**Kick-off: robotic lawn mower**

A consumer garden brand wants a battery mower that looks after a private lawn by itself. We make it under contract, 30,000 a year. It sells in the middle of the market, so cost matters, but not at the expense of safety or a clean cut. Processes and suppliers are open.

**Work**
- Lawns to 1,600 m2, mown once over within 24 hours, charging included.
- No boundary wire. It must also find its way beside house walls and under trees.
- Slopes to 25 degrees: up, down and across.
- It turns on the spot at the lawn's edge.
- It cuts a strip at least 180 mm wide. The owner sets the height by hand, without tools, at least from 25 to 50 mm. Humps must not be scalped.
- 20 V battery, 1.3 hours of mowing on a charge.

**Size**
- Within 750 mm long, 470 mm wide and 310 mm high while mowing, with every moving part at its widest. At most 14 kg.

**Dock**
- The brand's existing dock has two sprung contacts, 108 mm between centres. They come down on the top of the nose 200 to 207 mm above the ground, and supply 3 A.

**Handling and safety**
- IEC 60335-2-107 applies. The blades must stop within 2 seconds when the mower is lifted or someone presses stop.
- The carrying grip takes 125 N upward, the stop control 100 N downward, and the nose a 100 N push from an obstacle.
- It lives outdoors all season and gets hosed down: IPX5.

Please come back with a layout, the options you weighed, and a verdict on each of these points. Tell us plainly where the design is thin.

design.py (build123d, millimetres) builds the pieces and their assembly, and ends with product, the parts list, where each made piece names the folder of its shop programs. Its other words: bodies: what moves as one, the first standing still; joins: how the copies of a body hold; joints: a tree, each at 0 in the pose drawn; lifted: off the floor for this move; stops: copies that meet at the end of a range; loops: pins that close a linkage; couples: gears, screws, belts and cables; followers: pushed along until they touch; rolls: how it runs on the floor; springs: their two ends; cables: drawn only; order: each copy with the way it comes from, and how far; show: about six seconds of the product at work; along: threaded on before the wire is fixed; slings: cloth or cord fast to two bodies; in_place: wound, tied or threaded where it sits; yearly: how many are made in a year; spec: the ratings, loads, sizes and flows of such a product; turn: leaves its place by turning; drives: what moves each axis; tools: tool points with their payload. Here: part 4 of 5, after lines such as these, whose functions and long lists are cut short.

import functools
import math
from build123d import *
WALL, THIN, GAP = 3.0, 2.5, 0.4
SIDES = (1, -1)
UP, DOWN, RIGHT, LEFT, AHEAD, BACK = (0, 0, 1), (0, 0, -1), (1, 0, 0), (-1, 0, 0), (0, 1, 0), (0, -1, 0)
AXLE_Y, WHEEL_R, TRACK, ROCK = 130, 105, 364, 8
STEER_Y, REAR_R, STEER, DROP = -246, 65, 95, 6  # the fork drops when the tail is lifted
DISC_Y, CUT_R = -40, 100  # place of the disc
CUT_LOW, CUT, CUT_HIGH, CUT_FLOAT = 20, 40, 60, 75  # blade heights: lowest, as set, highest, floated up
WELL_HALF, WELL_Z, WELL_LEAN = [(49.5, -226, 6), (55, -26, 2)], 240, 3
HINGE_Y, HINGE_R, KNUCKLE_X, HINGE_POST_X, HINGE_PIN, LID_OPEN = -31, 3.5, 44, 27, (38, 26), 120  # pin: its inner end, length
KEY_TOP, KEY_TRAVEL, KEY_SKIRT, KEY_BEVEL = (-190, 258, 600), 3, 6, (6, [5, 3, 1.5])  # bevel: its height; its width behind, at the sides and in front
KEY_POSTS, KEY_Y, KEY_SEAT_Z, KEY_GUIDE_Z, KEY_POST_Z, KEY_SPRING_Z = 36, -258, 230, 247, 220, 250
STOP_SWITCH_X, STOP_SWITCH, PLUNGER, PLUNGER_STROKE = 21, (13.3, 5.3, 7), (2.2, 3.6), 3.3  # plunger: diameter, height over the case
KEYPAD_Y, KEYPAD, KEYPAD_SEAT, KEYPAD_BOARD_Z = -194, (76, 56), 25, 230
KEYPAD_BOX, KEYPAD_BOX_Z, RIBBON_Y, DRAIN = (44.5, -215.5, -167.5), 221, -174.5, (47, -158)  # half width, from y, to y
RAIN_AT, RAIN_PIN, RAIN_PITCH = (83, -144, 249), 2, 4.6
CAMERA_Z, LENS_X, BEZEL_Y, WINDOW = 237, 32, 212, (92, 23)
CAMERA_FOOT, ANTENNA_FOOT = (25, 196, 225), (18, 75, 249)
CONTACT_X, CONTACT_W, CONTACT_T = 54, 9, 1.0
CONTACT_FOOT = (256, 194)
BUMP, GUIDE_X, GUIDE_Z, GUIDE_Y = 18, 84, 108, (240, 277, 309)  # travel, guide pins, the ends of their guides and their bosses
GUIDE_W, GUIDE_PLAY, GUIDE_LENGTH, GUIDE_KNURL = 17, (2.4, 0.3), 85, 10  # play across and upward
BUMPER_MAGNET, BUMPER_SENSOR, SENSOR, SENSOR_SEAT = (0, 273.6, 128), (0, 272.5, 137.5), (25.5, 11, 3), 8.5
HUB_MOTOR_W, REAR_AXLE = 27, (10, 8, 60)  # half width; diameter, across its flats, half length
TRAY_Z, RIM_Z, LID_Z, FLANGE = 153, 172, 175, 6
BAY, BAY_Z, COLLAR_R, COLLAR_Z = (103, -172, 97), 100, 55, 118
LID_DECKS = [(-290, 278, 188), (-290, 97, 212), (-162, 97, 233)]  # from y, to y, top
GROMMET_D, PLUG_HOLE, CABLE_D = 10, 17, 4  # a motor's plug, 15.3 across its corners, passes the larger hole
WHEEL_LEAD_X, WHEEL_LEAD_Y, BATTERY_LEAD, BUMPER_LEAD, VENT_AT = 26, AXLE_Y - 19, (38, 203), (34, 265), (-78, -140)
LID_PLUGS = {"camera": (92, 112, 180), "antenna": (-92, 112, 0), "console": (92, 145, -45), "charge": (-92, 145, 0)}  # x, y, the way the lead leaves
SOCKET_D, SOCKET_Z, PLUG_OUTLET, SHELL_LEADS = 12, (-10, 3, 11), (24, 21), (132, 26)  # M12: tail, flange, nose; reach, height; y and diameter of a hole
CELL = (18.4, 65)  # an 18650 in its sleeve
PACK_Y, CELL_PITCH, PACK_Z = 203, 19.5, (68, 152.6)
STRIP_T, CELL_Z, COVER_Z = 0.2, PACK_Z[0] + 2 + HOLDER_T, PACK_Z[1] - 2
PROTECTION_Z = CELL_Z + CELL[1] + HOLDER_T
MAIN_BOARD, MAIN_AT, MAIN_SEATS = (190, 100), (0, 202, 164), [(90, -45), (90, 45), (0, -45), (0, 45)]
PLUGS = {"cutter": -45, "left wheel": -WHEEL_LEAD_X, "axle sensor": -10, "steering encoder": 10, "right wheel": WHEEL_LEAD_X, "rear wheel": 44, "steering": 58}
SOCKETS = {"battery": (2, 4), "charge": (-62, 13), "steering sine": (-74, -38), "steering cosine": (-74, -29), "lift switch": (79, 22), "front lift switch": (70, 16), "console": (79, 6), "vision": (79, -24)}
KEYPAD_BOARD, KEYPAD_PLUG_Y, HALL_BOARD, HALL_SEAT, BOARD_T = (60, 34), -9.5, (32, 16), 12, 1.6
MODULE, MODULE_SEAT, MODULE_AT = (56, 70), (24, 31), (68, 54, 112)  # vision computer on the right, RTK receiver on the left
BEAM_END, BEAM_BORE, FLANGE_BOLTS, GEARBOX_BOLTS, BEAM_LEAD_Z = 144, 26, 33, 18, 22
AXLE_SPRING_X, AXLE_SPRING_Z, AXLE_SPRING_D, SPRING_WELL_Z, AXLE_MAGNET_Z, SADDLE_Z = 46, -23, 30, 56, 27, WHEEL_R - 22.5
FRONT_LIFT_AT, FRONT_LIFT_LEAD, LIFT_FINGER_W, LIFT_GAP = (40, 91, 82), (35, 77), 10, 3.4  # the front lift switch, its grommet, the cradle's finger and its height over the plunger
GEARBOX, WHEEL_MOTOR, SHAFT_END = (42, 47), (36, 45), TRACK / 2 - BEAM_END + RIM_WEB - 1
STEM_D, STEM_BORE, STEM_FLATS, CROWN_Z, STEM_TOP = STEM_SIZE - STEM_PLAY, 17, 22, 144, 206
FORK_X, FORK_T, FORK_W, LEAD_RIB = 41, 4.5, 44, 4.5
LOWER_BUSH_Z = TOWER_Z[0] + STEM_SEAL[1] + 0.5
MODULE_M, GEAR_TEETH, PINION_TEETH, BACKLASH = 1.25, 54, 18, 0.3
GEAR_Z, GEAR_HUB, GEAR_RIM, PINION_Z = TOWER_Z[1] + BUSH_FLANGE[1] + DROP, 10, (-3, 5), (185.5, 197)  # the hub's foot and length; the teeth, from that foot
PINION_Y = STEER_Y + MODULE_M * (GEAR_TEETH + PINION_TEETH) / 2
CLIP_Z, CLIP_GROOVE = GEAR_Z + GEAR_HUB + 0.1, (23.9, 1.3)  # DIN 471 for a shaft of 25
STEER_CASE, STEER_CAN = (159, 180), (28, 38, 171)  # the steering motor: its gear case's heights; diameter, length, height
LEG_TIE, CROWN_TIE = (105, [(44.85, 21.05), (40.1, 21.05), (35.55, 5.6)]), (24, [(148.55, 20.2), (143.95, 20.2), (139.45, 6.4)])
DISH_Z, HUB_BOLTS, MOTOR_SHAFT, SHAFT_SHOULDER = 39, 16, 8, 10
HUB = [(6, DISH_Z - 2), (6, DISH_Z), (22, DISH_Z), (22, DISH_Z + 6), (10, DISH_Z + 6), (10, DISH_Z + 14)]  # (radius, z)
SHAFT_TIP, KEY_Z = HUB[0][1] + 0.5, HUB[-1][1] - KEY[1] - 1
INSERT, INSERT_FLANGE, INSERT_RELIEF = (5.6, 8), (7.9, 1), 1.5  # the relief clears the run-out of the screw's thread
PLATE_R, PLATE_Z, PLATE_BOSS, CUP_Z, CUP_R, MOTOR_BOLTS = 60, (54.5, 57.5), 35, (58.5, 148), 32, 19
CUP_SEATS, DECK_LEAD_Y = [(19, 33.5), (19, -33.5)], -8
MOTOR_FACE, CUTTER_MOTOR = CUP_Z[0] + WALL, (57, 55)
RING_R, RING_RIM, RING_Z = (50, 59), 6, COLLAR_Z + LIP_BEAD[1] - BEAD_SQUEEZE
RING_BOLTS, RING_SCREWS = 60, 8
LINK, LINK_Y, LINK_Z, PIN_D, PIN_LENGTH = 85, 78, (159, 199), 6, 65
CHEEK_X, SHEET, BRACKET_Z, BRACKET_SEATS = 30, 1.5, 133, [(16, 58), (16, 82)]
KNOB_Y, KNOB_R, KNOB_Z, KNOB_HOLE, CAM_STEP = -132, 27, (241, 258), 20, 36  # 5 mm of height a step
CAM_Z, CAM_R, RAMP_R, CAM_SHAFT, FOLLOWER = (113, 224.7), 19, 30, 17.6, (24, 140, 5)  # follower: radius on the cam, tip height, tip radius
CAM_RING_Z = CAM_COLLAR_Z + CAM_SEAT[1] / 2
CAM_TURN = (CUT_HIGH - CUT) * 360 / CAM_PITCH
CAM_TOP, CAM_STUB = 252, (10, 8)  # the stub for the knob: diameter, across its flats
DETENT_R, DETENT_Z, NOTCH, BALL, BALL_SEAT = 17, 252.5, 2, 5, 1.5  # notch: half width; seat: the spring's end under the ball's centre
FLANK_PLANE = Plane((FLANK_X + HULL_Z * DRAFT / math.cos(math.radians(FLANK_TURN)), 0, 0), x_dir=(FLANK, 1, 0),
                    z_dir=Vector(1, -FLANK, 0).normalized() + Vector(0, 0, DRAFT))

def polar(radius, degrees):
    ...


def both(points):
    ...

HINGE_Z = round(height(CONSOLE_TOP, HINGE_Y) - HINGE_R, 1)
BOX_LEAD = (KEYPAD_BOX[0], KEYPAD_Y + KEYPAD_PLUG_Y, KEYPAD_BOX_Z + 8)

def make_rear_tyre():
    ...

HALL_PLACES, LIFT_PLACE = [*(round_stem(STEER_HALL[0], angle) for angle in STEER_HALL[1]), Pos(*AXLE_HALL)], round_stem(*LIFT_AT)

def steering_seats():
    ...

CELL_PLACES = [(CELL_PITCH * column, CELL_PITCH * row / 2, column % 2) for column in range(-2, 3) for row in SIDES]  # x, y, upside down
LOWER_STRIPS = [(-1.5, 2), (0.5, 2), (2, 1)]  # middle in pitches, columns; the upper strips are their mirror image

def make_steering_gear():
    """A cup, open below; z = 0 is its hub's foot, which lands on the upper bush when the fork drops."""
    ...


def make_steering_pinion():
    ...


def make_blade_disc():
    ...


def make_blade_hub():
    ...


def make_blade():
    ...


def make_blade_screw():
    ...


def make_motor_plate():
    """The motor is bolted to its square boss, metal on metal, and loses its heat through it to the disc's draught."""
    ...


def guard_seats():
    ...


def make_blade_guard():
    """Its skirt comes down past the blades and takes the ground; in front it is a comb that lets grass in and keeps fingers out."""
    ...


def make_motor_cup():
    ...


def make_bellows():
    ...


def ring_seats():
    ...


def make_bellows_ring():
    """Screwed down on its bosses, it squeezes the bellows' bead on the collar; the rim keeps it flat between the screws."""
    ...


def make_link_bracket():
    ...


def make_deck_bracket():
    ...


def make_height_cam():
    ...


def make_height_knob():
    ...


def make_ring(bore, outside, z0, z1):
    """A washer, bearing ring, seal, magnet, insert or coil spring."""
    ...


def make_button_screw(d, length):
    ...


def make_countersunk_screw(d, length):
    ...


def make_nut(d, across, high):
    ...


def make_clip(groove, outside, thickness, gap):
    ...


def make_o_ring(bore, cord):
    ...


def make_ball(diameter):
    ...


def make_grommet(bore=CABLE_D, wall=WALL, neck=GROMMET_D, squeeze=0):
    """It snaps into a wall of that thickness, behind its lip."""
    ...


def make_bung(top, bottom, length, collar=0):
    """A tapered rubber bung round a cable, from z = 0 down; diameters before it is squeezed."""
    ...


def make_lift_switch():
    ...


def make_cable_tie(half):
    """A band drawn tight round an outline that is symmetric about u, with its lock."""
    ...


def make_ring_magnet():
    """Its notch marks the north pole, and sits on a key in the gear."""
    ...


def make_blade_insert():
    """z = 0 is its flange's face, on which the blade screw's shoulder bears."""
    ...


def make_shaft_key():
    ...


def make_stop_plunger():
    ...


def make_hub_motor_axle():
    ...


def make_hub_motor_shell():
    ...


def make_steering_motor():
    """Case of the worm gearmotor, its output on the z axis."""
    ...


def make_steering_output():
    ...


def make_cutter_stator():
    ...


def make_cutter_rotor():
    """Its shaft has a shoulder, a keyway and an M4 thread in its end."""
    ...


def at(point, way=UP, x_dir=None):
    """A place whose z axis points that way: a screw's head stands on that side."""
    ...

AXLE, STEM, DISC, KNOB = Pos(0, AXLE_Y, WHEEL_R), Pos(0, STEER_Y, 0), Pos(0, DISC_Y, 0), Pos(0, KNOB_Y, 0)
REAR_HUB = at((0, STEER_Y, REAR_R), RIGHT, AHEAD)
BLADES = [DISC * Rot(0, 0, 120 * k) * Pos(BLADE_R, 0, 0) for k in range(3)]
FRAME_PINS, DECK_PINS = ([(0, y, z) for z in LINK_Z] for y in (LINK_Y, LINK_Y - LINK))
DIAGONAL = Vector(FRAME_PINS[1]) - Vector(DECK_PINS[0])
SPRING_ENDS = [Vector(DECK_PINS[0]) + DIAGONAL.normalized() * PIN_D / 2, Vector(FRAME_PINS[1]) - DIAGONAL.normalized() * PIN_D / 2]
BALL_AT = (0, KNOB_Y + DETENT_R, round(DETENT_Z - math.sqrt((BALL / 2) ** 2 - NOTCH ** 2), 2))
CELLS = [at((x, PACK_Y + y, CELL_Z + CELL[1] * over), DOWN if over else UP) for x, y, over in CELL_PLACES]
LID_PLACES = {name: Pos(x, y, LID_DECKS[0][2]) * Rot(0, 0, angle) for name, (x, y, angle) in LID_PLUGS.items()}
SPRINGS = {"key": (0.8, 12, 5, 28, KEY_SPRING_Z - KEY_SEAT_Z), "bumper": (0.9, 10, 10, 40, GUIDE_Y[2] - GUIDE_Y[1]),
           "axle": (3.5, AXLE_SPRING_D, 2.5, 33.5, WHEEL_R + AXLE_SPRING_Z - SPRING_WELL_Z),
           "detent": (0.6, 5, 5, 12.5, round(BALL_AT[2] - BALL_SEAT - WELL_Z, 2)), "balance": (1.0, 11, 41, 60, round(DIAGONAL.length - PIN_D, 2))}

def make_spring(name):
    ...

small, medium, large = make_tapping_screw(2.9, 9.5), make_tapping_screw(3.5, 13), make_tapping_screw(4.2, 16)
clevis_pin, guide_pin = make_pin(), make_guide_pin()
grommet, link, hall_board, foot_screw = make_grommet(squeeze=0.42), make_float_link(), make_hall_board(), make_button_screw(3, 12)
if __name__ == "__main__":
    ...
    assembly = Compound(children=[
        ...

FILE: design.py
        STEM * Pos(0, 0, 175) * make_bung(STEM_BORE + 3.1, STEM_BORE + 3.5, 10),  # Stem bung-1
        STEM * Pos(0, 0, LEG_TIE[0]) * make_cable_tie(LEG_TIE[1]),  # Leg tie-1
        STEM * at((CROWN_TIE[0], 0, 0), LEFT, UP) * make_cable_tie(CROWN_TIE[1]),  # Crown tie-1
        STEM * Pos(0, 0, GEAR_Z) * make_steering_gear(),  # Steering gear-1
        STEM * Pos(0, 0, GEAR_Z + GEAR_RIM[0]) * make_ring_magnet(),  # Ring magnet-1
        STEM * Pos(0, 0, CLIP_Z) * make_clip(CLIP_GROOVE[0], CLIP_GROOVE[0] + 6, 1.2, 3),  # Stem circlip-1
        *[place * make_lift_switch() for place in (LIFT_PLACE, Pos(*FRONT_LIFT_AT))],  # Lift switch
        *[place * make_stop_plunger() for place in (LIFT_PLACE, Pos(*FRONT_LIFT_AT))],  # Lift plunger
        Pos(0, PINION_Y, 0) * make_steering_motor(),  # Steering motor-1
        Pos(0, PINION_Y, 0) * make_steering_output(),  # Steering shaft-1
        Pos(0, PINION_Y, PINION_Z[0]) * make_steering_pinion(),  # Steering pinion-1
        *[Pos(x, y, z + WALL) * medium for x, y, z in steering_seats()],  # Steering screw
        REAR_HUB * make_hub_motor_axle(),  # Hub motor axle-1
        REAR_HUB * make_hub_motor_shell(),  # Hub motor shell-1
        REAR_HUB * make_rear_tyre(),  # Rear tread-1
        *[at((side * (FORK_X + FORK_T), STEER_Y, REAR_R), (side, 0, 0)) * make_ring(10.5, 20, 0, 2) for side in SIDES],  # Axle washer
        *[at((side * (FORK_X + FORK_T + 2), STEER_Y, REAR_R), (side, 0, 0)) * make_nut(10, 16, 11.4) for side in SIDES],  # Axle nut
        # cutter
        DISC * make_motor_cup(),  # Motor cup-1
        DISC * Pos(0, 0, MOTOR_FACE - 0.57) * make_o_ring(48, 1.5),  # Motor O-ring-1
        DISC * Pos(0, 0, MOTOR_FACE) * make_cutter_stator(),  # Cutter stator-1
        DISC * make_cutter_rotor(),  # Cutter rotor-1
        DISC * make_bellows(),  # Bellows-1
        DISC * Pos(0, 0, RING_Z) * make_bellows_ring(),  # Bellows ring-1
        *[Pos(x, y, z + THIN) * small for x, y, z in ring_seats()],  # Ring screw
        DISC * make_motor_plate(),  # Motor plate-1
        DISC * make_blade_guard(),  # Blade guard-1
        *[DISC * at((x, y, PLATE_Z[0]), DOWN) * small for x, y in guard_seats()],  # Guard screw
        *[DISC * at((*polar(MOTOR_BOLTS, 45 + 90 * k), PLATE_Z[0]), DOWN) * make_button_screw(4, 14) for k in range(4)],  # Motor screw
        DISC * make_blade_hub(),  # Blade hub-1
        DISC * make_shaft_key(),  # Shaft key-1
        DISC * Pos(0, 0, HUB[0][1]) * make_ring(4.3, 12, -1, 0),  # Hub washer-1
        DISC * at((0, 0, HUB[0][1] - 1), DOWN) * make_button_screw(4, 10),  # Hub screw-1
        DISC * make_blade_disc(),  # Blade disc-1
        *[DISC * at((*polar(HUB_BOLTS, 120 * k), DISH_Z - 3.95), DOWN) * make_countersunk_screw(4, 10) for k in range(3)],  # Disc screw
        *[place * Pos(0, 0, CUT + 1) * make_blade_insert() for place in BLADES],  # Blade insert
        *[place * Pos(0, 0, CUT - 0.05) * make_blade() for place in BLADES],  # Blade
        *[place * Pos(0, 0, CUT + 1) * make_blade_screw() for place in BLADES],  # Blade screw
        # float and height setting
        Pos() * make_link_bracket(),  # Link bracket-1
        DISC * make_deck_bracket(),  # Deck bracket-1
        DISC * Pos(0, DECK_LEAD_Y, CUP_Z[1] + SHEET) * make_grommet(wall=SHEET, neck=PLUG_HOLE),  # Deck grommet-1
        *[Pos(x, y, BRACKET_Z + SHEET) * medium for x, y in both(BRACKET_SEATS)],  # Bracket screw
        *[DISC * Pos(x, y, CUP_Z[1] + SHEET) * medium for x, y in both(CUP_SEATS)],  # Cup screw
        *[Pos(*point) * link for point in FRAME_PINS],  # Float link
        *[at((CHEEK_X, y, z), RIGHT) * clevis_pin for _, y, z in FRAME_PINS + DECK_PINS],  # Link pin
        *[at((-CHEEK_X - 0.32, y, z), LEFT, DOWN) * make_clip(5, 11, 0.7, 4.4) for _, y, z in FRAME_PINS + DECK_PINS],  # Link clip
        at(SPRING_ENDS[0], DIAGONAL) * make_spring("balance"),  # Balance spring-1
        KNOB * make_height_cam(),  # Height cam-1
        KNOB * Pos(0, 0, CAM_RING_Z) * make_o_ring(17, 2),  # Cam O-ring-1
        KNOB * make_height_knob(),  # Height knob-1
        KNOB * Pos(0, 0, CAM_TOP + 2.5) * medium,  # Knob screw-1
        Pos(*BALL_AT[:2], WELL_Z) * make_spring("detent"),  # Detent spring-1
        Pos(*BALL_AT) * make_ball(BALL),  # Detent ball-1
    ])


# ---------------------------------------------------------------- the product

def copies(name, count, first=1):
    return [f"{name}-{k}" for k in range(first, first + count)]


def of_side(side, each):
    """The copies of the right (0) or left (1) side, from {piece: copies on a side}."""
    return [copy for name, count in each.items() for copy in copies(name, count, side * count + 1)]


def made(folder, material, finish, **more):
    return {"folder": folder, "material": material, "finish": finish, **more}


def unit(name, material, finish, grams, **more):
    return {"bought": name, "material": material, "finish": finish, "grams": grams, **more}


def thread(d, pitch, start, end, male=False):
    return {"male": male, "d": d, "pitch": pitch, "from": list(start), "to": list(end)}


def put(names, way=None, travel=0):
    names = [names] if isinstance(names, str) else names
    return {"put": names, "from": list(way), "travel": travel} if way else {"put": names}


def joined(how, first, *others):
    return [[first, other, how] for other in others]


def hinge(name, on, moves, point, axis, **more):
    return {"name": name, "type": "hinge", "on": on, "moves": moves, "at": list(point), "axis": list(axis), **more}

def cable(d, *points, finish="black rubber"):
    """Points are (x, y, z, direction), on the chassis unless a body's name stands first."""
    points = [p if isinstance(p[0], str) else ("chassis", *p) for p in points]
    return {"d": d, "finish": finish, "through": [[body, [x, y, z], list(way)] for body, x, y, z, way in points]}


DARK, BLACK, PALE, TRIM, BLUE_GREY = "#3c3d40 plastic", "#18181a plastic", "#dadadb plastic", "#a9b4c0 plastic", "#7f8c9b plastic"
INNER, WHITE, RUBBER = "#2a2b2d plastic", "#e8e6de plastic", "black rubber"
WHEEL_GEARMOTOR = "brushless planetary gear motor 42 mm, 20 V 25 W, 150:1, Hall sensors, shaft 12 k6"
HUB_MOTOR = "geared brushless hub motor 106 x 54, 20 V 20 W, Hall sensors, sealed"
STEERING_MOTOR = "worm gear motor 46 x 32 with a 28 x 38 motor, 20 V 12 W, 70:1, Hall pulse encoder"
STOP_BUTTON = "sealed long-stroke switch 13.3 x 5.3 x 7 with lead, normally closed, opens at 0.8 of 3.3 mm with 1.2 N, 30 V 0.1 A"
LIFT_BUTTON = STOP_BUTTON + ", on a mounting flange"
BLADE_MOTOR = "brushless motor 57 x 55, 20 V 70 W 3000 rpm, Hall sensors, sealed bearings"
SMALL_SCREWS = ["Trim screw", "Cover screw", "Keypad screw", "Key screw", "Bezel screw", "Contact screw", "Board screw", "Sensor screw", "Ring screw", "Guard screw"]
MEDIUM_SCREWS = ["Panel screw", "Cap screw", "Steering screw", "Bracket screw", "Cup screw", "Knob screw"]
LARGE_SCREWS = ["Lid screw", "Shell screw", "Tail screw", "Hatch screw", "Cradle screw"]
LOCKED = " with locking patch"  # the blade screws get one too
STAINLESS = {"Rain pin": "ISO2338 2x12", "Key washer": "ISO7089 M4", "Foot screw": "ISO7380 M3x12" + LOCKED, "Pivot clip": "DIN6799 8", "Link clip": "DIN6799 5",
             "Strap bolt": "ISO4762 M4x55", "Strap nut": "ISO10511 M4", "Gearbox screw": "ISO4762 M3x10 self-sealing" + LOCKED, "Flange screw": "ISO4762 M4x10" + LOCKED,
             "Wheel washer": "ISO7089 M6", "Wheel bolt": "ISO7380 M6x16" + LOCKED, "Axle washer": "ISO7089 M10", "Axle nut": "ISO7040 M10",
             "Motor screw": "ISO7380 M4x14" + LOCKED, "Hub screw": "ISO7380 M4x10" + LOCKED, "Disc screw": "ISO10642 M4x10" + LOCKED, "Detent ball": "BALL 5",
             **dict.fromkeys(SMALL_SCREWS, "TAPPING 2.9x9.5"), **dict.fromkeys(MEDIUM_SCREWS, "TAPPING 3.5x13"), **dict.fromkeys(LARGE_SCREWS, "TAPPING 4.2x16")}
STANDARD = {"Bumper magnet": "MAGNET 6x3", "Axle magnet": "MAGNET 10x5",
            "Flange O-ring": "ORING 53x1.5", "Motor O-ring": "ORING 48x1.5", "Cam O-ring": "ORING 17x2",
            **{f"Wheel bearing {ring} ring": "BEARING 6901" for ring in ("outer", "inner")}}  # greased, with two seals

ON_BEAM = {"Wheel gearmotor": 1, "Axle flange": 1, "Flange O-ring": 1, "Gearbox screw": 4, "Flange screw": 4, "Wheel bearing outer ring": 1, "Wheel seal": 1, "Pivot bush": 1}
ON_WHEEL = {"Wheel shaft": 1, "Wheel bearing inner ring": 1, "Wheel hub": 1, "Front wheel": 1, "Front tread": 1, "Wheel cap": 1, "Cap screw": 4, "Wheel washer": 1, "Wheel bolt": 1, "Hub cap": 1}
HANDS = (("right", RIGHT, LEFT), ("left", LEFT, RIGHT))
PLUG_Y, PLUG_Z = MAIN_AT[1] - MAIN_BOARD[1] / 2, MAIN_AT[2] + 6
SIDE_RUN = (114, 218)  # x and z of the console's leads, along the chassis lid's right wall


def link_angle(blade_height):
    return round(math.degrees(math.asin((blade_height - CUT) / LINK)), 2)


def plug(name):
    return PLUGS[name], PLUG_Y + 1, PLUG_Z, AHEAD


def socket(name, x=0, y=0, way=DOWN):
    """A lead's end at one of the sockets in the main board's field."""
    u, v = SOCKETS[name]
    return MAIN_AT[0] + u + x, MAIN_AT[1] + v + y, PLUG_Z + 2 * (way == DOWN), way


def under_lid(name):
    """Where the inner lead leaves one of the lid's sockets."""
    return *LID_PLUGS[name][:2], LID_DECKS[0][2] + SOCKET_Z[0], DOWN


def over_lid(name, across=0, up=0):
    """Where an outer lead enters its plug."""
    return *(LID_PLACES[name] * Pos(PLUG_OUTLET[0], across, PLUG_OUTLET[1] + up)).position, (*polar(-1, LID_PLUGS[name][2]), 0)


def side_run(across, up):
    """The last stretch of one of the console's leads."""
    x, z = SIDE_RUN
    return (x + across, -100, z + up, AHEAD), (x + across + 3, 100, z + up - 4, AHEAD), over_lid("console", across / 2, up / 2)


def outlet(place, reach, rise):
    """Where a lead leaves a sensor, along its -y."""
    start, further = ((place * Pos(0, -y, rise)).position for y in (reach, reach + 1))
    return *start, tuple(further - start)


def flank_way(side, sign):
    out = FLANK_PLANE.z_dir * sign
    return side * out.X, out.Y, out.Z


def drive_group(k, name, out, inward):
    n = k + 1
    # The shaft is drawn into the bearing by its end thread, against a tube on the inner ring; the seal follows, greased, over a fitting sleeve that covers the flats
    return {"group": f"{name} drive", "steps": [
        put(f"Axle flange-{n}"), put([f"Wheel bearing outer ring-{n}", f"Wheel bearing inner ring-{n}"], out, 20),
        put([f"Wheel gearmotor-{n}", f"Wheel shaft-{n}"], inward, 55), put(of_side(k, {"Gearbox screw": 4}), out, 50), put(f"Wheel seal-{n}", out, 40), put(f"Flange O-ring-{n}", inward, 100)]}


def wheel_steps(k, name, out, inward):
    n = k + 1
    return [{"group": f"{name} wheel", "steps": [put(f"Wheel hub-{n}"), put(f"Front wheel-{n}", out, 40), {"put": [f"Front tread-{n}"], "in_place": "poured"},
                                                 put(f"Wheel cap-{n}", out, 30), put(of_side(k, {"Cap screw": 4}), inward, 50)]},
            put(f"@{name} wheel", out, 70), put(f"Wheel washer-{n}", out, 25), put(f"Wheel bolt-{n}", out, 40), put(f"Hub cap-{n}", out, 20)]


def side_group(k, name):
    side = SIDES[k]
    return {"group": f"{name} side", "steps": [put(f"{name.title()} side trim-1"), put(f"{name.title()} side panel-1", flank_way(side, -1), 30), put(of_side(k, {"Trim screw": 5}), flank_way(side, -1), 40)]}


product = {
    "name": "Three-wheel-drive robotic lawn mower",
    "yearly": 30000,
    "pieces": {
        "Top shell": made("top_shell", "ASA", DARK),
        "Right side panel": made("right_side_panel", "ASA", BLUE_GREY),
        "Left side panel": made("left_side_panel", "ASA", BLUE_GREY),
        "Right side trim": made("right_side_trim", "ASA", TRIM),
        "Left side trim": made("left_side_trim", "ASA", TRIM),
        "Right fender": made("right_fender", "ASA", TRIM),
        "Left fender": made("left_fender", "ASA", TRIM),
        "Tail skirt": made("tail_skirt", "ASA", PALE),
        "Grip bar": made("grip_bar", "ASA", PALE),
        "Console": made("console", "ASA", BLACK),
        "Console lid": made("console_lid", "PC", "#10121c clear"),
        "Keypad box": made("keypad_box", "ASA", BLACK),
        "Stop key": made("stop_key", "PC", "#e8282e plastic"),
        "Rain sensor": made("rain_sensor", "ASA", BLACK),
        "Camera bezel": made("camera_bezel", "ASA", BLACK),
        "Charging contact": made("charging_contact", "brass C260", "nickel"),
        "Bumper": made("bumper", "ASA", "#8d9096 plastic"),
        "Bumper pin": made("guide_pin", "stainless steel 304", "stainless steel"),
        "Chassis tub": made("chassis_tub", "PP-GF30", INNER),
        "Chassis lid": made("chassis_lid", "PP-GF30", INNER),
        "Gasket": made("gasket", "foam", RUBBER),
        "Battery case": made("battery_case", "PC-ABS V0", BLACK),
        "Battery cover": made("battery_cover", "PC-ABS V0", BLACK),
        "Cell holder": made("cell_holder", "PC-ABS V0", BLACK),
        "Cell strip": made("cell_strip", "copper", "nickel"),
        "End strip": made("end_strip", "copper", "nickel"),
        "Return strip": made("return_strip", "copper", "nickel"),
        "Battery hatch": made("battery_hatch", "PA6-GF30", INNER),
        "Hatch foam": made("hatch_foam", "foam", RUBBER),
        "Main board": made("main_board", "FR4", "green"),
        "Keypad board": made("keypad_board", "FR4", "green"),
        "Hall board": made("hall_board", "FR4", "green"),
        "Axle beam": made("axle_beam", "aluminium A380", "#33373d paint"),
        "Axle flange": made("axle_flange", "aluminium A380", "#33373d paint"),
        "Pivot strap": made("pivot_strap", "stainless steel 304", "stainless steel"),
        "Pivot pin": made("pivot_pin", "stainless steel 304", "stainless steel"),
        "Axle cradle": made("axle_cradle", "PA6-GF30", INNER),
        "Wheel hub": made("wheel_hub", "sintered steel", "zinc steel"),
        "Front wheel": made("front_wheel", "PP-GF30", "#4f6a8c plastic"),
        "Front tread": made("front_tread", "TPE", RUBBER),
        "Wheel cap": made("wheel_cap", "ASA", "#8e9baa plastic"),
        "Hub cap": made("hub_cap", "TPU", "#8e9baa plastic"),
        "Fork": made("fork", "aluminium A380", "aluminium"),
        "Steering gear": made("steering_gear", "acetal (POM)", WHITE),
        "Steering pinion": made("steering_pinion", "sintered steel", "steel"),
        "Rear tread": made("rear_tread", "rubber NR", RUBBER),
        "Motor cup": made("motor_cup", "PP-GF30", INNER),
        "Bellows": made("bellows", "rubber EPDM", RUBBER),
        "Bellows ring": made("bellows_ring", "PP-GF30", INNER),
        "Motor plate": made("motor_plate", "aluminium A380", "aluminium"),
        "Blade guard": made("blade_guard", "PP-GF30", INNER),
        "Blade hub": made("blade_hub", "aluminium 6061-T6", "aluminium"),
        "Blade disc": made("blade_disc", "PA6-GF30", INNER),
        "Blade": made("blade", "stainless steel 420", "stainless steel"),
        "Blade screw": made("blade_screw", "stainless steel 304", "stainless steel"),
        "Link bracket": made("link_bracket", "galvanised steel DX51D", "zinc steel"),
        "Deck bracket": made("deck_bracket", "galvanised steel DX51D", "zinc steel"),
        "Float link": made("float_link", "PA6-GF30", INNER),
        "Link pin": made("clevis_pin", "stainless steel 304", "stainless steel"),
        "Height cam": made("height_cam", "acetal (POM)", WHITE),
        "Height knob": made("height_knob", "ASA", "#2a3a8c plastic"),
        **{f"{name.title()} spring": made(f"{name}_spring", "stainless steel 304", "stainless steel") for name in SPRINGS},
        **{name: {"bought": size, "material": "stainless steel 304", "finish": "stainless steel"} for name, size in STAINLESS.items()},
        **{name: {"bought": size} for name, size in STANDARD.items()},
        "Hinge pin": unit("half-length grooved pin ISO 8745 3 x 26", "stainless steel 304", "stainless steel", 1.4),
        "Wheel gearmotor": unit(WHEEL_GEARMOTOR, "steel", "zinc steel", 500, threads=[thread(3, 0.5, (*polar(GEARBOX_BOLTS, 90 * k), 0), (*polar(GEARBOX_BOLTS, 90 * k), -8)) for k in range(4)]),
        "Wheel shaft": unit(WHEEL_GEARMOTOR, "steel", "stainless steel", 100, threads=[thread(6, 1, (0, 0, SHAFT_END), (0, 0, SHAFT_END - 15))]),
        "Hub motor axle": unit(HUB_MOTOR, "steel", "zinc steel", 520, threads=[thread(10, 1.5, (0, 0, side * FORK_X), (0, 0, side * REAR_AXLE[2]), True) for side in SIDES]),
        "Hub motor shell": unit(HUB_MOTOR, "aluminium", "black paint", 430),
        "Steering motor": unit(STEERING_MOTOR, "zinc", "zinc steel", 190),
        "Steering shaft": unit(STEERING_MOTOR, "steel", "stainless steel", 20),
        "Cutter stator": unit(BLADE_MOTOR, "steel", "zinc steel", 420, threads=[thread(4, 0.7, (*polar(MOTOR_BOLTS, 45 + 90 * k), 0), (*polar(MOTOR_BOLTS, 45 + 90 * k), 8)) for k in range(4)]),
        "Cutter rotor": unit(BLADE_MOTOR, "steel", "stainless steel", 160, threads=[thread(4, 0.7, (0, 0, SHAFT_TIP), (0, 0, SHAFT_TIP + 11))]),
        **{name: unit("large washer ISO 7093 M4, 4.3 x 12 x 1", "stainless steel 304", "stainless steel", 0.8) for name in ("Hub washer", "Cradle washer")},
        "Shaft key": unit("parallel key DIN 6885 A 2 x 2 x 10", "stainless steel 316", "stainless steel", 0.3),
        "Blade insert": unit("flanged heat-set insert for plastics M4 x 8, counterbored, knurl 6.3, for a 5.6 mm hole", "brass C360", "brass", 1.3, threads=[thread(4, 0.7, (0, 0, INSERT_RELIEF), (0, 0, INSERT[1]))]),
        "Cell": unit("lithium-ion 18650 cell, 3.6 V 2.5 Ah, nickel-plated can", "steel", "#3f9a5a plastic", 45),
        "Cell ring": unit("self-adhesive fish-paper insulating ring for an 18650 cell", "card", "#5a7a5a paint", 0.05),
        "Rock stop": unit("push-in rubber buffer 11 x 5 for a 6 mm hole", "rubber EPDM", RUBBER, 0.8),
        "Pivot bush": unit("flanged polymer plain bearing 10 x 12 x 11", "acetal (POM)", WHITE, 0.7),
        "Wheel seal": unit("shaft lip seal 12 x 24 x 7 NBR", "rubber NBR", RUBBER, 4),
        "Stem seal": unit("shaft lip seal 25 x 32 x 4 NBR, without spring, greased", "rubber NBR", RUBBER, 3),
        "Lower stem bush": unit("polymer plain bearing 25 x 28 x 12", "acetal (POM)", WHITE, 2.1),
        "Upper stem bush": unit("flanged polymer plain bearing 25 x 28 x 12", "acetal (POM)", WHITE, 2.8),
        "Thrust washer": unit("polymer thrust washer 26 x 44 x 1.5", "acetal (POM)", WHITE, 2.1),
        **{name: unit("cable tie 2.5 x 140, weatherproof", "PA6", BLACK, 0.3, flexible=True) for name in ("Leg tie", "Crown tie")},
        "Stem circlip": unit("circlip DIN 471 25 x 1.2", "spring steel", "blackened steel", 1.9, flexible=True),
        "Ring magnet": unit("bonded neodymium ring magnet 58 x 50 x 4, magnetised across, with an index notch", "neodymium", "#303030 paint", 16),
        "Grommet": unit("sealing membrane grommet for a 10 mm hole in a 2.5 to 3 mm wall, cables 3 to 5", "rubber EPDM", RUBBER, 0.6),
        "Slit grommet": unit("slit sealing grommet for a 17 mm hole in a 3 mm wall and a 4 mm cable", "rubber EPDM", RUBBER, 1.9),
        "Deck grommet": unit("slit grommet for a 17 mm hole in 1.5 mm sheet and a 4 mm cable", "rubber EPDM", RUBBER, 1.5),
        "Axle bung": unit("slit sealing bung with collar for a 17 mm hole and a 4 mm cable", "rubber EPDM", RUBBER, 2.6),
        "Stem bung": unit("slit sealing bung for an 18 mm bore and a 4 mm cable", "rubber EPDM", RUBBER, 3.2),
        # Each of the four pairs has a coding of its own, so that no plug fits another socket
        "Lid socket": unit("M12 panel socket with seal and lead, IEC 61076-2, IP67", "brass C360", "nickel", 14, threads=[thread(SOCKET_D, 1, (0, 0, a), (0, 0, b), True) for a, b in ((SOCKET_Z[0], 0), SOCKET_Z[1:])]),
        "Socket nut": unit("panel nut M12 x 1", "brass C360", "nickel", 6, threads=[thread(SOCKET_D, 1, (0, 0, 0), (0, 0, 6))]),
        "Lid plug": unit("M12 angled plug with coupling nut, moulded on its lead, IEC 61076-2, IP67", "PBT-GF30", BLACK, 12, threads=[thread(SOCKET_D, 1, (0, 0, SOCKET_Z[1]), (0, 0, SOCKET_Z[2] + 0.6))]),
        "Bumper sensor": unit("potted Hall switch 25.5 x 11 x 3 with lead, IP67, 5 V 5 mA, open collector", "PBT-GF30", BLACK, 3),
        "Breather vent": unit("push-in breather vent with PTFE membrane, 10 mm", "silicone", RUBBER, 0.8),
        "Protection board": unit("5S lithium protection module 15 A with balancer, thermistor and fuse", "FR4", "green", 18),
        "Battery socket": unit("two-pole blade socket for a battery board, 30 V 15 A", "PBT-GF30", BLACK, 1.2),
        "Battery plug": unit("snap-in two-pole blade plug with lead, floating, 30 V 15 A", "PBT-GF30", BLACK, 2.5),
        "Vision computer": unit("vision computer module 5 TOPS, Wi-Fi and Bluetooth, 5 V 6 W, with heat sink", "aluminium", "black paint", 85),
        "RTK receiver": unit("RTK satellite receiver module with correction radio, 5 V 1 W", "FR4", "zinc steel", 30),
        "Satellite antenna": unit("active two-band satellite patch antenna 50 x 50 on a ground plane", "ceramic", "#d8d2c0 paint", 55,
                                  threads=[thread(3, 0.5, (side * ANTENNA_FOOT[0], 0, 0), (side * ANTENNA_FOOT[0], 0, 7)) for side in SIDES]),
        "Camera": unit("sealed two-lens depth camera module, 64 mm base, 5 V 2 W", "aluminium", "#50545a paint", 70,
                       threads=[thread(3, 0.5, *((side * CAMERA_FOOT[0], CAMERA_FOOT[2] - CAMERA_Z + up, CAMERA_FOOT[1] - BEZEL_Y) for up in (0, 8))) for side in SIDES]),
        "Camera window": unit("toughened cover glass 90 x 21 x 2", "glass", "clear", 9),
        "Keypad": unit("self-adhesive membrane keypad, four keys, with LED display, 5 V", "PET", "#3a48c0 plastic", 9),
        "Stop switch": unit(STOP_BUTTON, "PBT-GF30", BLACK, 0.8),
        "Stop plunger": unit(STOP_BUTTON, "acetal (POM)", WHITE, 0.1),
        "Lift switch": unit(LIFT_BUTTON, "PBT-GF30", BLACK, 1.1),
        "Lift plunger": unit(LIFT_BUTTON, "acetal (POM)", WHITE, 0.1),
    },
    "bodies": {
        "chassis": ["Chassis tub-1"],
        "cradle": ["Axle cradle-1", "Pivot strap-1", "Pivot pin-1", "Pivot clip-1", *copies("Strap bolt", 2), *copies("Strap nut", 2), *copies("Axle spring", 2)],
        "axle": ["Axle beam-1", "Axle magnet-1", *copies("Axle bung", 2), *of_side(0, ON_BEAM), *of_side(1, ON_BEAM)],
        "right wheel": of_side(0, ON_WHEEL),
        "left wheel": of_side(1, ON_WHEEL),
        "fork": ["Fork-1", "Stem bung-1", "Steering gear-1", "Ring magnet-1", "Stem circlip-1", "Hub motor axle-1", "Thrust washer-1", "Leg tie-1", "Crown tie-1", *copies("Axle washer", 2), *copies("Axle nut", 2)],
        "pinion": ["Steering shaft-1", "Steering pinion-1"],
        "rear wheel": ["Hub motor shell-1", "Rear tread-1"],
        "lower link": ["Float link-1"],
        "upper link": ["Float link-2"],
        "deck": ["Motor cup-1", "Bellows-1", "Cutter stator-1", "Motor plate-1", "Blade guard-1", "Deck bracket-1", "Deck grommet-1", "Motor O-ring-1",
                 *copies("Guard screw", 6), *copies("Motor screw", 4), *copies("Cup screw", 4), *copies("Link pin", 2, 3), *copies("Link clip", 2, 3)],
        "disc": ["Cutter rotor-1", "Blade hub-1", "Shaft key-1", "Hub washer-1", "Hub screw-1", "Blade disc-1", *copies("Disc screw", 3), *copies("Blade insert", 3), *copies("Blade screw", 3)],
        **{f"blade {k}": [f"Blade-{k}"] for k in (1, 2, 3)},
        "knob": ["Height cam-1", "Height knob-1", "Knob screw-1"],
        "ball": ["Detent ball-1"],
        "lid": ["Console lid-1"],
        "key": ["Stop key-1", *copies("Key washer", 2), *copies("Key screw", 2)],
        **{f"plunger {k}": [f"Stop plunger-{k}"] for k in (1, 2)},
        "lift plunger": ["Lift plunger-1"],
        "front lift plunger": ["Lift plunger-2"],
        "bumper": ["Bumper-1", "Bumper magnet-1", *copies("Bumper pin", 2)],
    },
    "joins": [
        *joined("press", "Chassis tub-1", *copies("Rock stop", 2), "Stem seal-1", "Lower stem bush-1", "Upper stem bush-1"),
        *joined("snap", "Chassis tub-1", "Grommet-1", "Grommet-3", *copies("Slit grommet", 2), "Breather vent-1", "Battery plug-1"),
        ["Grommet-2", "Keypad box-1", "snap"], ["Keypad box-1", "Console-1", "weld"],  # ultrasonic
        *joined("glue", "Top shell-1", *copies("Stop switch", 2)),
        *joined("glue", "Rain sensor-1", *copies("Rain pin", 2), "Top shell-1"),
        *joined("press", "Console-1", *copies("Hinge pin", 2)),
        ["Keypad-1", "Console-1", "glue"], ["Hatch foam-1", "Battery hatch-1", "glue"], ["Camera window-1", "Camera bezel-1", "glue"], ["Axle magnet-1", "Axle beam-1", "glue"],
        ["Bumper magnet-1", "Bumper-1", "glue"], *joined("press", "Bumper-1", *copies("Bumper pin", 2)),
        ["Deck grommet-1", "Deck bracket-1", "snap"], ["Stem bung-1", "Fork-1", "press"], *joined("tie", "Fork-1", "Leg tie-1", "Crown tie-1"),
        *joined("press", "Axle beam-1", *copies("Pivot bush", 2), *copies("Axle bung", 2)),
        *[[f"{a}-{n}", f"{b}-{n}", how] for n in (1, 2) for a, b, how in (
            ("Wheel bearing outer ring", "Axle flange", "press"), ("Wheel seal", "Axle flange", "press"), ("Wheel bearing inner ring", "Wheel shaft", "press"),
            ("Front wheel", "Wheel hub", "overmould"), ("Front tread", "Front wheel", "overmould"), ("Hub cap", "Wheel cap", "snap"))],
        ["Ring magnet-1", "Steering gear-1", "snap"], ["Rear tread-1", "Hub motor shell-1", "glue"],
        ["Steering pinion-1", "Steering shaft-1", "glue"],  # retaining compound; the flat carries the torque
        *joined("press", "Blade disc-1", *copies("Blade insert", 3)),
        ["Battery cover-1", "Battery case-1", "weld"],  # ultrasonic
        *[join for strip, first, count in (("Cell strip-1", 1, 4), ("Cell strip-2", 5, 4), ("Cell strip-3", 3, 4), ("Cell strip-4", 7, 4), ("Return strip-1", 9, 2), ("End strip-1", 1, 2))
          for join in joined("weld", strip, *copies("Cell", count, first))],
        *[[f"Cell ring-{k}", f"Cell-{k}", "glue"] for k in range(1, len(CELLS) + 1)], ["Protection board-1", "Cell holder-2", "glue"],
        *joined("solder", "Protection board-1", "End strip-1", "Return strip-1", "Battery socket-1"),
    ],
    "joints": [
        # On the ground the mower's weight holds the cradle up against the shoulders of the tub's legs; with the nose lifted, the cradle drops with the axle, and its finger opens the front lift switch
        {"name": "axle drop", "type": "slide", "on": "chassis", "moves": "cradle", "at": [0, AXLE_Y, WHEEL_R], "axis": list(UP), "range": [-DROP, 0], "lifted": True},
        {"name": "front lift switch", "type": "slide", "on": "chassis", "moves": "front lift plunger", "at": [*FRONT_LIFT_AT[:2], FRONT_LIFT_AT[2] + STOP_SWITCH[2]], "axis": list(DOWN), "range": [0, PLUNGER_STROKE]},
        hinge("rock", "cradle", "axle", (0, AXLE_Y, WHEEL_R), AHEAD, range=[-ROCK, ROCK], lifted=True),  # it is uneven ground that rocks the axle, against its two springs
        hinge("right wheel", "axle", "right wheel", (TRACK / 2, AXLE_Y, WHEEL_R), LEFT),
        hinge("left wheel", "axle", "left wheel", (-TRACK / 2, AXLE_Y, WHEEL_R), LEFT),
        # On the ground the mower's weight holds the fork up against its thrust washer; lifted, the fork drops, and its gear opens the lift switch
        {"name": "steering", "type": "turn-slide", "on": "chassis", "moves": "fork", "at": [0, STEER_Y, LOWER_BUSH_Z], "axis": list(UP), "range": {"turn": [-STEER, STEER], "slide": [-DROP, 0]}, "lifted": True},
        {"name": "lift switch", "type": "slide", "on": "chassis", "moves": "lift plunger", "at": list((LIFT_PLACE * Pos(0, 0, STOP_SWITCH[2])).position), "axis": list(DOWN), "range": [0, PLUNGER_STROKE]},
        hinge("steering pinion", "chassis", "pinion", (0, PINION_Y, GEAR_Z), UP),
        hinge("rear wheel", "fork", "rear wheel", (0, STEER_Y, REAR_R), LEFT),
        # The deck's weight keeps its finger on the cam's ramp, so the knob raises and lowers it and the ground may lift it off.
        hinge("float", "chassis", "lower link", FRAME_PINS[0], LEFT, range=[link_angle(CUT_LOW), link_angle(CUT_FLOAT)], after={"height": -CAM_TURN}),
        hinge("upper link", "chassis", "upper link", FRAME_PINS[1], LEFT),
        hinge("deck", "lower link", "deck", DECK_PINS[0], LEFT),
        hinge("disc", "deck", "disc", (0, DISC_Y, MOTOR_FACE), UP),
        *[hinge(f"blade {k + 1}", "disc", f"blade {k + 1}", (place * Pos(0, 0, CUT)).position, UP, holds_by="load") for k, place in enumerate(BLADES)],  # free on their screws, flung out by the spin
        hinge("height", "chassis", "knob", (0, KNOB_Y, CAM_Z[1]), DOWN, range=[-CAM_TURN, CAM_TURN], after={"float": link_angle(CUT_HIGH)}, holds_by=["Detent ball-1", "Height knob-1"]),
        {"name": "detent", "type": "slide", "on": "chassis", "moves": "ball", "at": list(BALL_AT), "axis": list(UP), "range": [-1.3, 0.1]},
        hinge("lid", "chassis", "lid", (0, HINGE_Y, HINGE_Z), LEFT, range=[0, LID_OPEN], holds_by="hand"),
        {"name": "stop key", "type": "slide", "on": "chassis", "moves": "key", "at": [0, KEY_Y, KEY_GUIDE_Z], "axis": list(DOWN), "range": [0, KEY_TRAVEL]},
        *[{"name": f"stop switch {k + 1}", "type": "slide", "on": "chassis", "moves": f"plunger {k + 1}", "at": [side * STOP_SWITCH_X, KEY_Y, KEY_SEAT_Z + STOP_SWITCH[2]], "axis": list(DOWN), "range": [0, PLUNGER_STROKE]}
          for k, side in enumerate(SIDES)],
        {"name": "bumper", "type": "slide", "on": "chassis", "moves": "bumper", "at": [0, GUIDE_Y[1], GUIDE_Z], "axis": list(BACK), "range": [0, BUMP]},
    ],
    "stops": [{"joint": joint, "at": value, "between": list(pair)} for joint, value, *pair in (
        ("axle drop", -DROP, "Axle cradle-1", "Cradle washer-1"), ("axle drop", 0, "Axle cradle-1", "Chassis tub-1"),
        ("rock", -ROCK, "Axle beam-1", "Rock stop-1"), ("rock", ROCK, "Axle beam-1", "Rock stop-2"),
        ("height", -CAM_TURN, "Height knob-1", "Console-1"), ("height", CAM_TURN, "Height knob-1", "Console-1"),
        ("steering.turn", -STEER, "Steering gear-1", "Chassis tub-1"), ("steering.turn", STEER, "Steering gear-1", "Chassis tub-1"),
        ("steering.slide", -DROP, "Steering gear-1", "Upper stem bush-1"), ("steering.slide", 0, "Thrust washer-1", "Chassis tub-1"),
        ("float", link_angle(CUT_LOW), "Deck bracket-1", "Height cam-1"), ("float", link_angle(CUT_FLOAT), "Blade guard-1", "Chassis tub-1"),
        ("lid", 0, "Console lid-1", "Console-1"), ("lid", LID_OPEN, "Console lid-1", "Console-1"),
        ("stop key", 0, "Key washer-1", "Top shell-1"), ("stop key", KEY_TRAVEL, "Stop key-1", "Console-1"),
        ("bumper", 0, "Bumper pin-1", "Chassis tub-1"), ("bumper", BUMP, "Bumper-1", "Chassis tub-1"))],
    "loops": [{"between": ["upper link", "deck"], "at": list(DECK_PINS[1]), "axis": list(LEFT)}],
    "couples": [{"follows": "steering pinion", "drive": "steering.turn", "ratio": -GEAR_TEETH / PINION_TEETH, "between": ["Steering pinion-1", "Steering gear-1"]}],
    "followers": [{"joint": "detent", "between": ["Detent ball-1", "Height knob-1"], "toward": 1}, {"joint": "lift switch", "between": ["Lift plunger-1", "Steering gear-1"], "toward": -1},
                  {"joint": "front lift switch", "between": ["Lift plunger-2", "Axle cradle-1"], "toward": -1},
                  *[{"joint": f"stop switch {k}", "between": [f"Stop plunger-{k}", "Stop key-1"], "toward": -1} for k in (1, 2)]],
    "slings": [["Bellows-1", "chassis", "deck"]],  # a rubber boot, clamped to both, that folds and stops nothing
    "springs": [
        *[{"copy": f"Key spring-{k + 1}", "from": ["chassis", [side * KEY_POSTS, KEY_Y, KEY_SEAT_Z]], "to": ["key", [side * KEY_POSTS, KEY_Y, KEY_SPRING_Z]]} for k, side in enumerate(SIDES)],
        *[{"copy": f"Bumper spring-{k + 1}", "from": ["chassis", [side * GUIDE_X, GUIDE_Y[1], GUIDE_Z]], "to": ["bumper", [side * GUIDE_X, GUIDE_Y[2], GUIDE_Z]]} for k, side in enumerate(SIDES)],
        *[{"copy": f"Axle spring-{k + 1}", "from": ["cradle", [side * AXLE_SPRING_X, AXLE_Y, SPRING_WELL_Z]], "to": ["axle", [side * AXLE_SPRING_X, AXLE_Y, WHEEL_R + AXLE_SPRING_Z]]} for k, side in enumerate(SIDES)],
        {"copy": "Balance spring-1", "from": ["deck", list(SPRING_ENDS[0])], "to": ["chassis", list(SPRING_ENDS[1])]},
        {"copy": "Detent spring-1", "from": ["chassis", [*BALL_AT[:2], WELL_Z]], "to": ["ball", [*BALL_AT[:2], BALL_AT[2] - BALL_SEAT]]},
    ],
    "rolls": {"along": list(AHEAD), "wheels": [["right wheel", "Front tread-1"], ["left wheel", "Front tread-2"], ["rear wheel", "Rear tread-1"]]},
    "drives": [
        *[{"joint": f"{name} wheel", "by": [f"Wheel gearmotor-{k + 1}", f"Wheel shaft-{k + 1}"], "rated": 3, "peak": 6, "speed": 246} for k, (name, _, _) in enumerate(HANDS)],
        {"joint": "steering.turn", "by": ["Steering motor-1", "Steering shaft-1"], "rated": 2.5, "peak": 4, "speed": 90},
        {"joint": "rear wheel", "by": ["Hub motor axle-1", "Hub motor shell-1"], "rated": 1.8, "peak": 3.5, "speed": 400},
        {"joint": "disc", "by": ["Cutter stator-1", "Cutter rotor-1"], "rated": 0.2, "peak": 0.35, "speed": 16800},
    ],
    "tools": [{"on": "Blade disc-1", "at": [0, DISC_Y, CUT], "payload_kg": 0}],
    # Rails. BAT: the pack, 18 V (21 V full, sold as 20 V), 5 Ah, through its protection board, the blade plug and a 15 A fuse; the dock charges it at 3 A through the contacts and a diode.
    # MOTOR: BAT through relay K1; 3 A mowing, and the controller holds the sum of the motors' currents under 14 A. With K1 open, a resistor passes 0.1 A at most, which keeps the drivers awake to brake.
    # K1's 80 mA coil is fed through one stop switch and the rear and front lift switches in series, and its transistor's gate through the other stop switch: any of the four drops it,
    # and the controller reads each stop switch and the pair of lift switches.
    # +5 V, 2.5 A, stepped down from BAT once the power key or the dock sets the latch: vision computer, camera, RTK receiver, keypad, bumper sensor, the motors' Hall sensors.
    # +3.3 V, 0.2 A: controller, tilt sensor, Hall boards, steering encoder, the keypad board's expander, the rain pins.
    # Right, left and rear wheel (3 A peak) and cutter (6 A peak): an 8 A three-phase driver each, eight cores with the Hall sensors. The controller reads all three phase currents
    # and the fault line of each, and limits the current; they brake by shorting the windings.
    # Steering motor (1.5 A peak): an H-bridge, two cores. Its encoder, the steering's sine and cosine sensors, and the axle and bumper sensors: controller inputs, three cores each.
    # Four sealed plugs on the chassis lid, reached through the wheel arches, join the shell to the chassis: camera (to the vision computer), antenna (to the RTK receiver), charging contacts,
    # and console (twelve cores: keypad board, both stop switches, rain pins). There is no fan.
    "cables": [
        # motors
        *[cable(CABLE_D, ("axle", side * (BEAM_END - GEARBOX[1] - WHEEL_MOTOR[1]), AXLE_Y, WHEEL_R, inward), ("axle", side * WHEEL_LEAD_X, AXLE_Y, WHEEL_R + 15, UP), ("axle", side * WHEEL_LEAD_X, AXLE_Y, WHEEL_R + BEAM_LEAD_Z + 2, UP),
                ("axle", side * 35, AXLE_Y + 9, 142, (side, 1, 0)), (side * 63, AXLE_Y - 3, 141, BACK), (side * 39, WHEEL_LEAD_Y, 138, inward),  # a loop of slack for rock and drop
                (side * WHEEL_LEAD_X, WHEEL_LEAD_Y, TRAY_Z - 2, UP), (side * WHEEL_LEAD_X, WHEEL_LEAD_Y, TRAY_Z + 4, UP), (side * WHEEL_LEAD_X, AXLE_Y - 4, PLUG_Z + 3, AHEAD), plug(f"{name} wheel"))
          for side, (name, _, inward) in zip(SIDES, HANDS)],
        cable(CABLE_D, *(("fork", x, STEER_Y, z, way) for x, z, way in ((39, REAR_R + 8, UP), (37.6, 128, UP), (26, 141.8, LEFT), (12, 141.8, LEFT), (0, 154, UP), (0, STEM_TOP - 8, UP))),
              (0, STEER_Y + 14, 211, AHEAD), (0, -190, 207, AHEAD), (36, -168, 201, (1, 0.5, -0.2)), (60, -130, 196, AHEAD), (60, 40, 184, AHEAD), (46, 120, 177, AHEAD), plug("rear wheel")),
        cable(3, (31 + STEER_CAN[1], PINION_Y + 8, STEER_CAN[2], RIGHT), (84, -172, 170, AHEAD), (82, 40, 174, AHEAD), (58, 112, 176, AHEAD), plug("steering")),
        cable(CABLE_D, ("deck", 0, DISC_Y + DECK_LEAD_Y, MOTOR_FACE + CUTTER_MOTOR[1], UP), ("deck", 0, DISC_Y + DECK_LEAD_Y, 152, UP), ("deck", -20, DISC_Y - 14, 172, LEFT),
              (-56, -5, 186, AHEAD), (-50, 90, 174, AHEAD), plug("cutter")),
        # sensors in the chassis
        cable(2.5, (31 + STEER_CAN[1], PINION_Y, STEER_CAN[2], RIGHT), (90, -172, 176, AHEAD), (88, 40, 180, AHEAD), (44, 100, 181, LEFT), (PLUGS["steering encoder"], AXLE_Y, 174, AHEAD), plug("steering encoder")),
        cable(3, outlet(HALL_PLACES[0], HALL_BOARD[1] / 2 - 1, 4), (-49, -280, 178, LEFT), (-84, -235, 174, AHEAD), (-84, 40, 174, AHEAD), (-74, 112, 177, AHEAD), (-74, 152, 180, AHEAD), socket("steering sine")),
        cable(3, outlet(HALL_PLACES[1], HALL_BOARD[1] / 2 - 1, 4), (49, -279, 181, (1, 0.4, 0.2)), (64, -240, 191, AHEAD), (34, -178, 192, LEFT), (-50, -176, 186, LEFT), (-78, -140, 180, AHEAD), (-78, 40, 180, AHEAD),
              (-69, 112, 180, AHEAD), (-70, 162, 181, AHEAD), socket("steering cosine")),
        cable(2, outlet(LIFT_PLACE, STOP_SWITCH[1] / 2, 4), (56, -225, 181, (1, 0.4, 0.2)), (74, -196, 189, AHEAD), (74, 40, 186, AHEAD), (73, 110, 181, AHEAD), (72, 208, 181, AHEAD), socket("lift switch")),
        cable(3, outlet(Pos(*FRONT_LIFT_AT), STOP_SWITCH[1] / 2, 4), (*FRONT_LIFT_LEAD, BAY_Z - 2, UP), (*FRONT_LIFT_LEAD, 145, UP), (52, 108, 171, (0.2, 1, 0.2)), (53, 140, 178, (0, 1, 0.2)), (65, 207, 181, (0.4, 1, 0)), socket("front lift switch")),
        cable(3, outlet(HALL_PLACES[2], HALL_BOARD[1] / 2 - 1, 4), (32, 103, 173, LEFT), (4, 106, 171, LEFT), (PLUGS["axle sensor"], AXLE_Y, PLUG_Z, AHEAD), plug("axle sensor")),
        cable(3, (SENSOR[0] / 2, BUMPER_SENSOR[1], BUMPER_SENSOR[2] - SENSOR[2] / 2, RIGHT), (*BUMPER_LEAD, TRAY_Z - 3, UP), (*BUMPER_LEAD, TRAY_Z + 5, UP), (BUMPER_LEAD[0], PLUG_Y + MAIN_BOARD[1] - 1, PLUG_Z - 2, BACK)),

        # battery: balancing leads, and the supply
        *[cable(1.2, (side * middle * CELL_PITCH, PACK_Y, z, UP), (side * middle * CELL_PITCH, PACK_Y, PROTECTION_Z, UP)) for side, z in zip(SIDES, (CELL_Z, CELL_Z + CELL[1] + STRIP_T)) for middle, _ in LOWER_STRIPS[:2]],
        cable(CABLE_D, (*BATTERY_LEAD, TRAY_Z + WALL + 2, UP), (BATTERY_LEAD[0] - 12, BATTERY_LEAD[1] + 3, PLUG_Z + 1, LEFT), socket("battery", 13, 2.5, LEFT), finish="red rubber"),
        # computers, and the inner leads of the lid's sockets
        cable(CABLE_D, (MODULE_AT[0], MODULE_AT[1] + 12, MODULE_AT[2] + 22, UP), (MODULE_AT[0], 98, 170, AHEAD), (MODULE_AT[0], AXLE_Y, 177, AHEAD), (74, 163, 182, AHEAD), socket("vision")),
        cable(3, (20 - MODULE_AT[0], 36, MODULE_AT[2] + 5, RIGHT), (MODULE_AT[0] - 20, 36, MODULE_AT[2] + 5, RIGHT)),
        cable(CABLE_D, under_lid("camera"), (91, 98, 165, BACK), (80, MODULE_AT[1], MODULE_AT[2] + 22, DOWN)),
        cable(3, under_lid("antenna"), (-91, 100, 167, BACK), (-76, MODULE_AT[1], MODULE_AT[2] + 8, DOWN)),
        cable(3, under_lid("console"), (92, 158, 170.5, AHEAD), (90, 184, 177, AHEAD), (84, 198, 181, (-0.5, 1, 0)), socket("console")),
        cable(3, under_lid("charge"), (-92, 158, 170.5, AHEAD), (-92, 198, 171, AHEAD), socket("charge", -8, -2, RIGHT), finish="red rubber"),
        # leads of the shell, each with slack to pull its plug
        cable(CABLE_D, (0, BEZEL_Y - 22, 243, BACK), (0, 158, 249, BACK), (4, SHELL_LEADS[0] + 4, 234, DOWN), (5, 138, 212, DOWN), (22, 150, 194, RIGHT), (38, 132, 196, (0.3, -1, 0.3)), over_lid("camera")),
        cable(3, (0, ANTENNA_FOOT[1] + 25, ANTENNA_FOOT[2] + 5, AHEAD), (-4, SHELL_LEADS[0] - 5, 236, DOWN), (-5, 126, 210, DOWN), (-22, 128, 194, LEFT), over_lid("antenna")),
        *[cable(2.5, (side * CONTACT_X, CONTACT_FOOT[0] - 6, CONTACT_FOOT[1] - 0.5, BACK), (side * 40, 218, 193, (-side, -1, 0)), (-26 + side * 2, 176, 196, BACK), over_lid("charge", -side * 1.3), finish=finish)
          for side, finish in ((-1, "red rubber"), (1, "black rubber"))],
        cable(CABLE_D, (KEYPAD_BOARD[0] / 2 - 1, BOX_LEAD[1], 226.5, RIGHT), (BOX_LEAD[0] - 5, *BOX_LEAD[1:], RIGHT), (BOX_LEAD[0] + 3, *BOX_LEAD[1:], RIGHT), (98, -194, 219, (1, 0.5, 0)), (SIDE_RUN[0], -160, SIDE_RUN[1], AHEAD), *side_run(0, 0)),
        *[cable(2, (side * STOP_SWITCH_X, KEY_Y + STOP_SWITCH[1] / 2, KEY_SEAT_Z + 3, AHEAD), (side * STOP_SWITCH_X, -230, 235.6, AHEAD), (side * STOP_SWITCH_X + 8, -221, 229 + side, (1, 0, -0.4)),
                (64, -219, 222 + side * 1.2, RIGHT), (SIDE_RUN[0] + 3.2, -170, SIDE_RUN[1] + side * 1.2, AHEAD), *side_run(3.2, side * 1.2)) for side in SIDES],
        cable(2, (*RAIN_AT[:2], RAIN_AT[2] - 5, DOWN), (RAIN_AT[0] + 8, RAIN_AT[1] + 2, 236.5, RIGHT), (108, -132, 233, (1, 1, -0.7)), *side_run(0, 3.2)),
        cable(0.4, (0, RIBBON_Y, WELL_Z, DOWN), (0, RIBBON_Y, KEYPAD_BOARD_Z, DOWN), (0, RIBBON_Y - 3.5, 227, BACK), finish="#c8a040 plastic"),
    ],
    "order": [
        put("Chassis tub-1"),
        put(["Grommet-1", "Grommet-3", "Breather vent-1", "Upper stem bush-1"], UP, 90), put([*copies("Rock stop", 2), "Battery plug-1", "Lower stem bush-1"], DOWN, 110), put("Stem seal-1", DOWN, 100),
        put(["Main board-1", *copies("Hall board", 3), "Vision computer-1", "RTK receiver-1"], UP, 80), put(["Lift switch-1", "Lift plunger-1"], UP, 30), put(copies("Board screw", 22), UP, 90),
        put("Bumper sensor-1", DOWN, 80), put(copies("Sensor screw", 2), DOWN, 90),
        # bumper
        {"group": "bumper", "steps": [put("Bumper-1"), put("Bumper magnet-1", BACK, 50)]},
        put(copies("Bumper spring", 2), AHEAD, 30), put("@bumper", AHEAD, 60), put(copies("Bumper pin", 2), BACK, GUIDE_LENGTH + 1),
        # cutter; each slit grommet and bung goes round its lead after the motor's plug has passed the hole
        put("Bellows-1", UP, 130), put("Bellows ring-1", UP, 80), put(copies("Ring screw", RING_SCREWS), UP, 80), put("Motor cup-1", UP, 130), put("Motor O-ring-1", UP, 130), put(["Cutter stator-1", "Cutter rotor-1"], UP, 150),
        {"group": "guard", "steps": [put("Motor plate-1"), put("Blade guard-1", UP, 40), put(copies("Guard screw", 6), DOWN, 35)]},
        put("@guard", DOWN, 40), put(copies("Motor screw", 4), DOWN, 45),
        put("Height cam-1", UP, 80), put(["Link bracket-1", "Deck bracket-1"], UP, 130), put([*copies("Bracket screw", 4), *copies("Cup screw", 4), "Deck grommet-1"], UP, 90),
        put("Float link-1", UP, 65), put(["Link pin-1", "Link pin-3"], RIGHT, 67), put("Balance spring-1", UP, 60), put("Float link-2", UP, 50), put(["Link pin-2", "Link pin-4"], RIGHT, 67),
        put(copies("Link clip", 4), BACK, 12),
        # front axle
        *[drive_group(k, *hand) for k, hand in enumerate(HANDS)],
        {"group": "axle", "steps": [
            put("Axle beam-1"), put("Axle magnet-1", UP, 20), put("Pivot bush-1", AHEAD, 30), put("Pivot bush-2", BACK, 30),
            *[step for k, (name, out, _) in enumerate(HANDS) for step in (put(f"@{name} drive", out, 100), put(of_side(k, {"Flange screw": 4}), out, 60))], put(copies("Axle bung", 2), UP, 25),
            put("Pivot strap-1", UP, 75), put("Pivot pin-1", BACK, 60), put("Pivot clip-1", UP, 30), put(copies("Axle spring", 2), DOWN, 30),
            put("Axle cradle-1", DOWN, 70), put(copies("Strap bolt", 2), AHEAD, 70), put(copies("Strap nut", 2), BACK, 20)]},
        put("@axle", DOWN, 110), put(copies("Cradle washer", 4), DOWN, 30), put(copies("Cradle screw", 4), DOWN, 30), put(copies("Slit grommet", 2), UP, 90),
        put(["Lift switch-2", "Lift plunger-2"], DOWN, 65), put(copies("Sensor screw", 2, 3), DOWN, 65),
        # steering
        {"group": "fork", "steps": [put("Fork-1"), put("Stem bung-1", DOWN, 125)]},
        {"group": "rear wheel", "steps": [
            put(["Hub motor axle-1", "Hub motor shell-1"]), put("Rear tread-1", RIGHT, 90), put("@fork", UP, 90),
            put("Axle washer-1", RIGHT, 20), put("Axle washer-2", LEFT, 20), put("Axle nut-1", RIGHT, 20), put("Axle nut-2", LEFT, 20),
            {"put": ["Leg tie-1", "Crown tie-1"], "in_place": "tied"}, put("Thrust washer-1", UP, 60)]},
        put("@rear wheel", DOWN, 180), put(["Steering motor-1", "Steering shaft-1"], UP, 60), put(copies("Steering screw", 2), UP, 60),
        {"group": "gear", "steps": [put("Steering gear-1"), put("Ring magnet-1", DOWN, 12)]},
        put("@gear", UP, 30), {"put": ["Stem circlip-1"], "in_place": "opened"}, put("Steering pinion-1", UP, 25),
        # chassis lid, its sockets' leads plugged in before it is lowered
        put("Gasket-1", UP, 90), put("Cam O-ring-1", UP, 40),
        {"group": "chassis lid", "steps": [put("Chassis lid-1"), put(copies("Lid socket", 4), UP, 60), put(copies("Socket nut", 4), DOWN, 20)]},
        put("@chassis lid", UP, 90), put(copies("Lid screw", 14), UP, 100),
        # skin
        *[side_group(k, name) for k, (name, _, _) in enumerate(HANDS)],
        {"group": "camera", "steps": [put("Camera bezel-1"), put("Camera window-1", AHEAD, 10), put("Camera-1", BACK, 15), put(copies("Bezel screw", 2), BACK, 30)]},
        {"group": "keypad box", "steps": [put("Keypad box-1"), put("Grommet-2", RIGHT, 10)]},
        {"group": "console", "steps": [put("Console-1"), put("Keypad-1", UP, 45), put("Keypad board-1", DOWN, 25), put(copies("Keypad screw", 2), DOWN, 30), put("@keypad box", DOWN, 35)]},
        {"group": "rain sensor", "steps": [put("Rain sensor-1"), put(copies("Rain pin", 2), UP, 15)]},
        {"group": "shell", "steps": [
            put("Top shell-1"), put(copies("Charging contact", 2), DOWN, 180), put(copies("Contact screw", 4), DOWN, 170),
            put("@camera", UP, 40), put("Satellite antenna-1", UP, 20), put(copies("Foot screw", 4), DOWN, 220), *[put([f"Stop switch-{k}", f"Stop plunger-{k}"], UP, 35) for k in (1, 2)], put(copies("Key spring", 2), UP, 35),
            put("@rain sensor", UP, 20), put("@console", UP, 55), put(["Right fender-1", "Left fender-1"], UP, 70), put(copies("Cover screw", 12), DOWN, 220),
            put("Stop key-1", UP, 60), put(copies("Key washer", 2), DOWN, 190), put(copies("Key screw", 2), DOWN, 200),
            *[step for k, (name, _, _) in enumerate(HANDS) for step in (put(f"@{name} side", flank_way(SIDES[k], 1), 60), put(of_side(k, {"Panel screw": 5}), flank_way(SIDES[k], -1), 20))]]},
        put("@shell", UP, 230), put(copies("Shell screw", 8), DOWN, 240),
        *[{"put": [f"Lid plug-{k}"], "path": [[0, 0, SOCKET_Z[2] - SOCKET_Z[1] + 0.5], [math.copysign(150, x), 0, 0]]} for k, (x, _, _) in enumerate(LID_PLUGS.values(), 1)],  # through the wheel arches
        put("Tail skirt-1", BACK, 150), put("Grip bar-1", BACK, 110), put(copies("Tail screw", 8), DOWN, 130),
        put("Detent spring-1", UP, 45), put("Detent ball-1", UP, 35), put("Height knob-1", UP, 45), put("Knob screw-1", UP, 40),
        put("Console lid-1", UP, 35), put("Hinge pin-1", RIGHT, 40), put("Hinge pin-2", LEFT, 40),
        # wheels, battery and disc
        *[step for k, hand in enumerate(HANDS) for step in wheel_steps(k, *hand)],
        *[{"group": f"cell {k}", "steps": [put(f"Cell-{k}"), put(f"Cell ring-{k}", DOWN if over else UP, 5)]} for k, (_, _, over) in enumerate(CELL_PLACES, 1)],
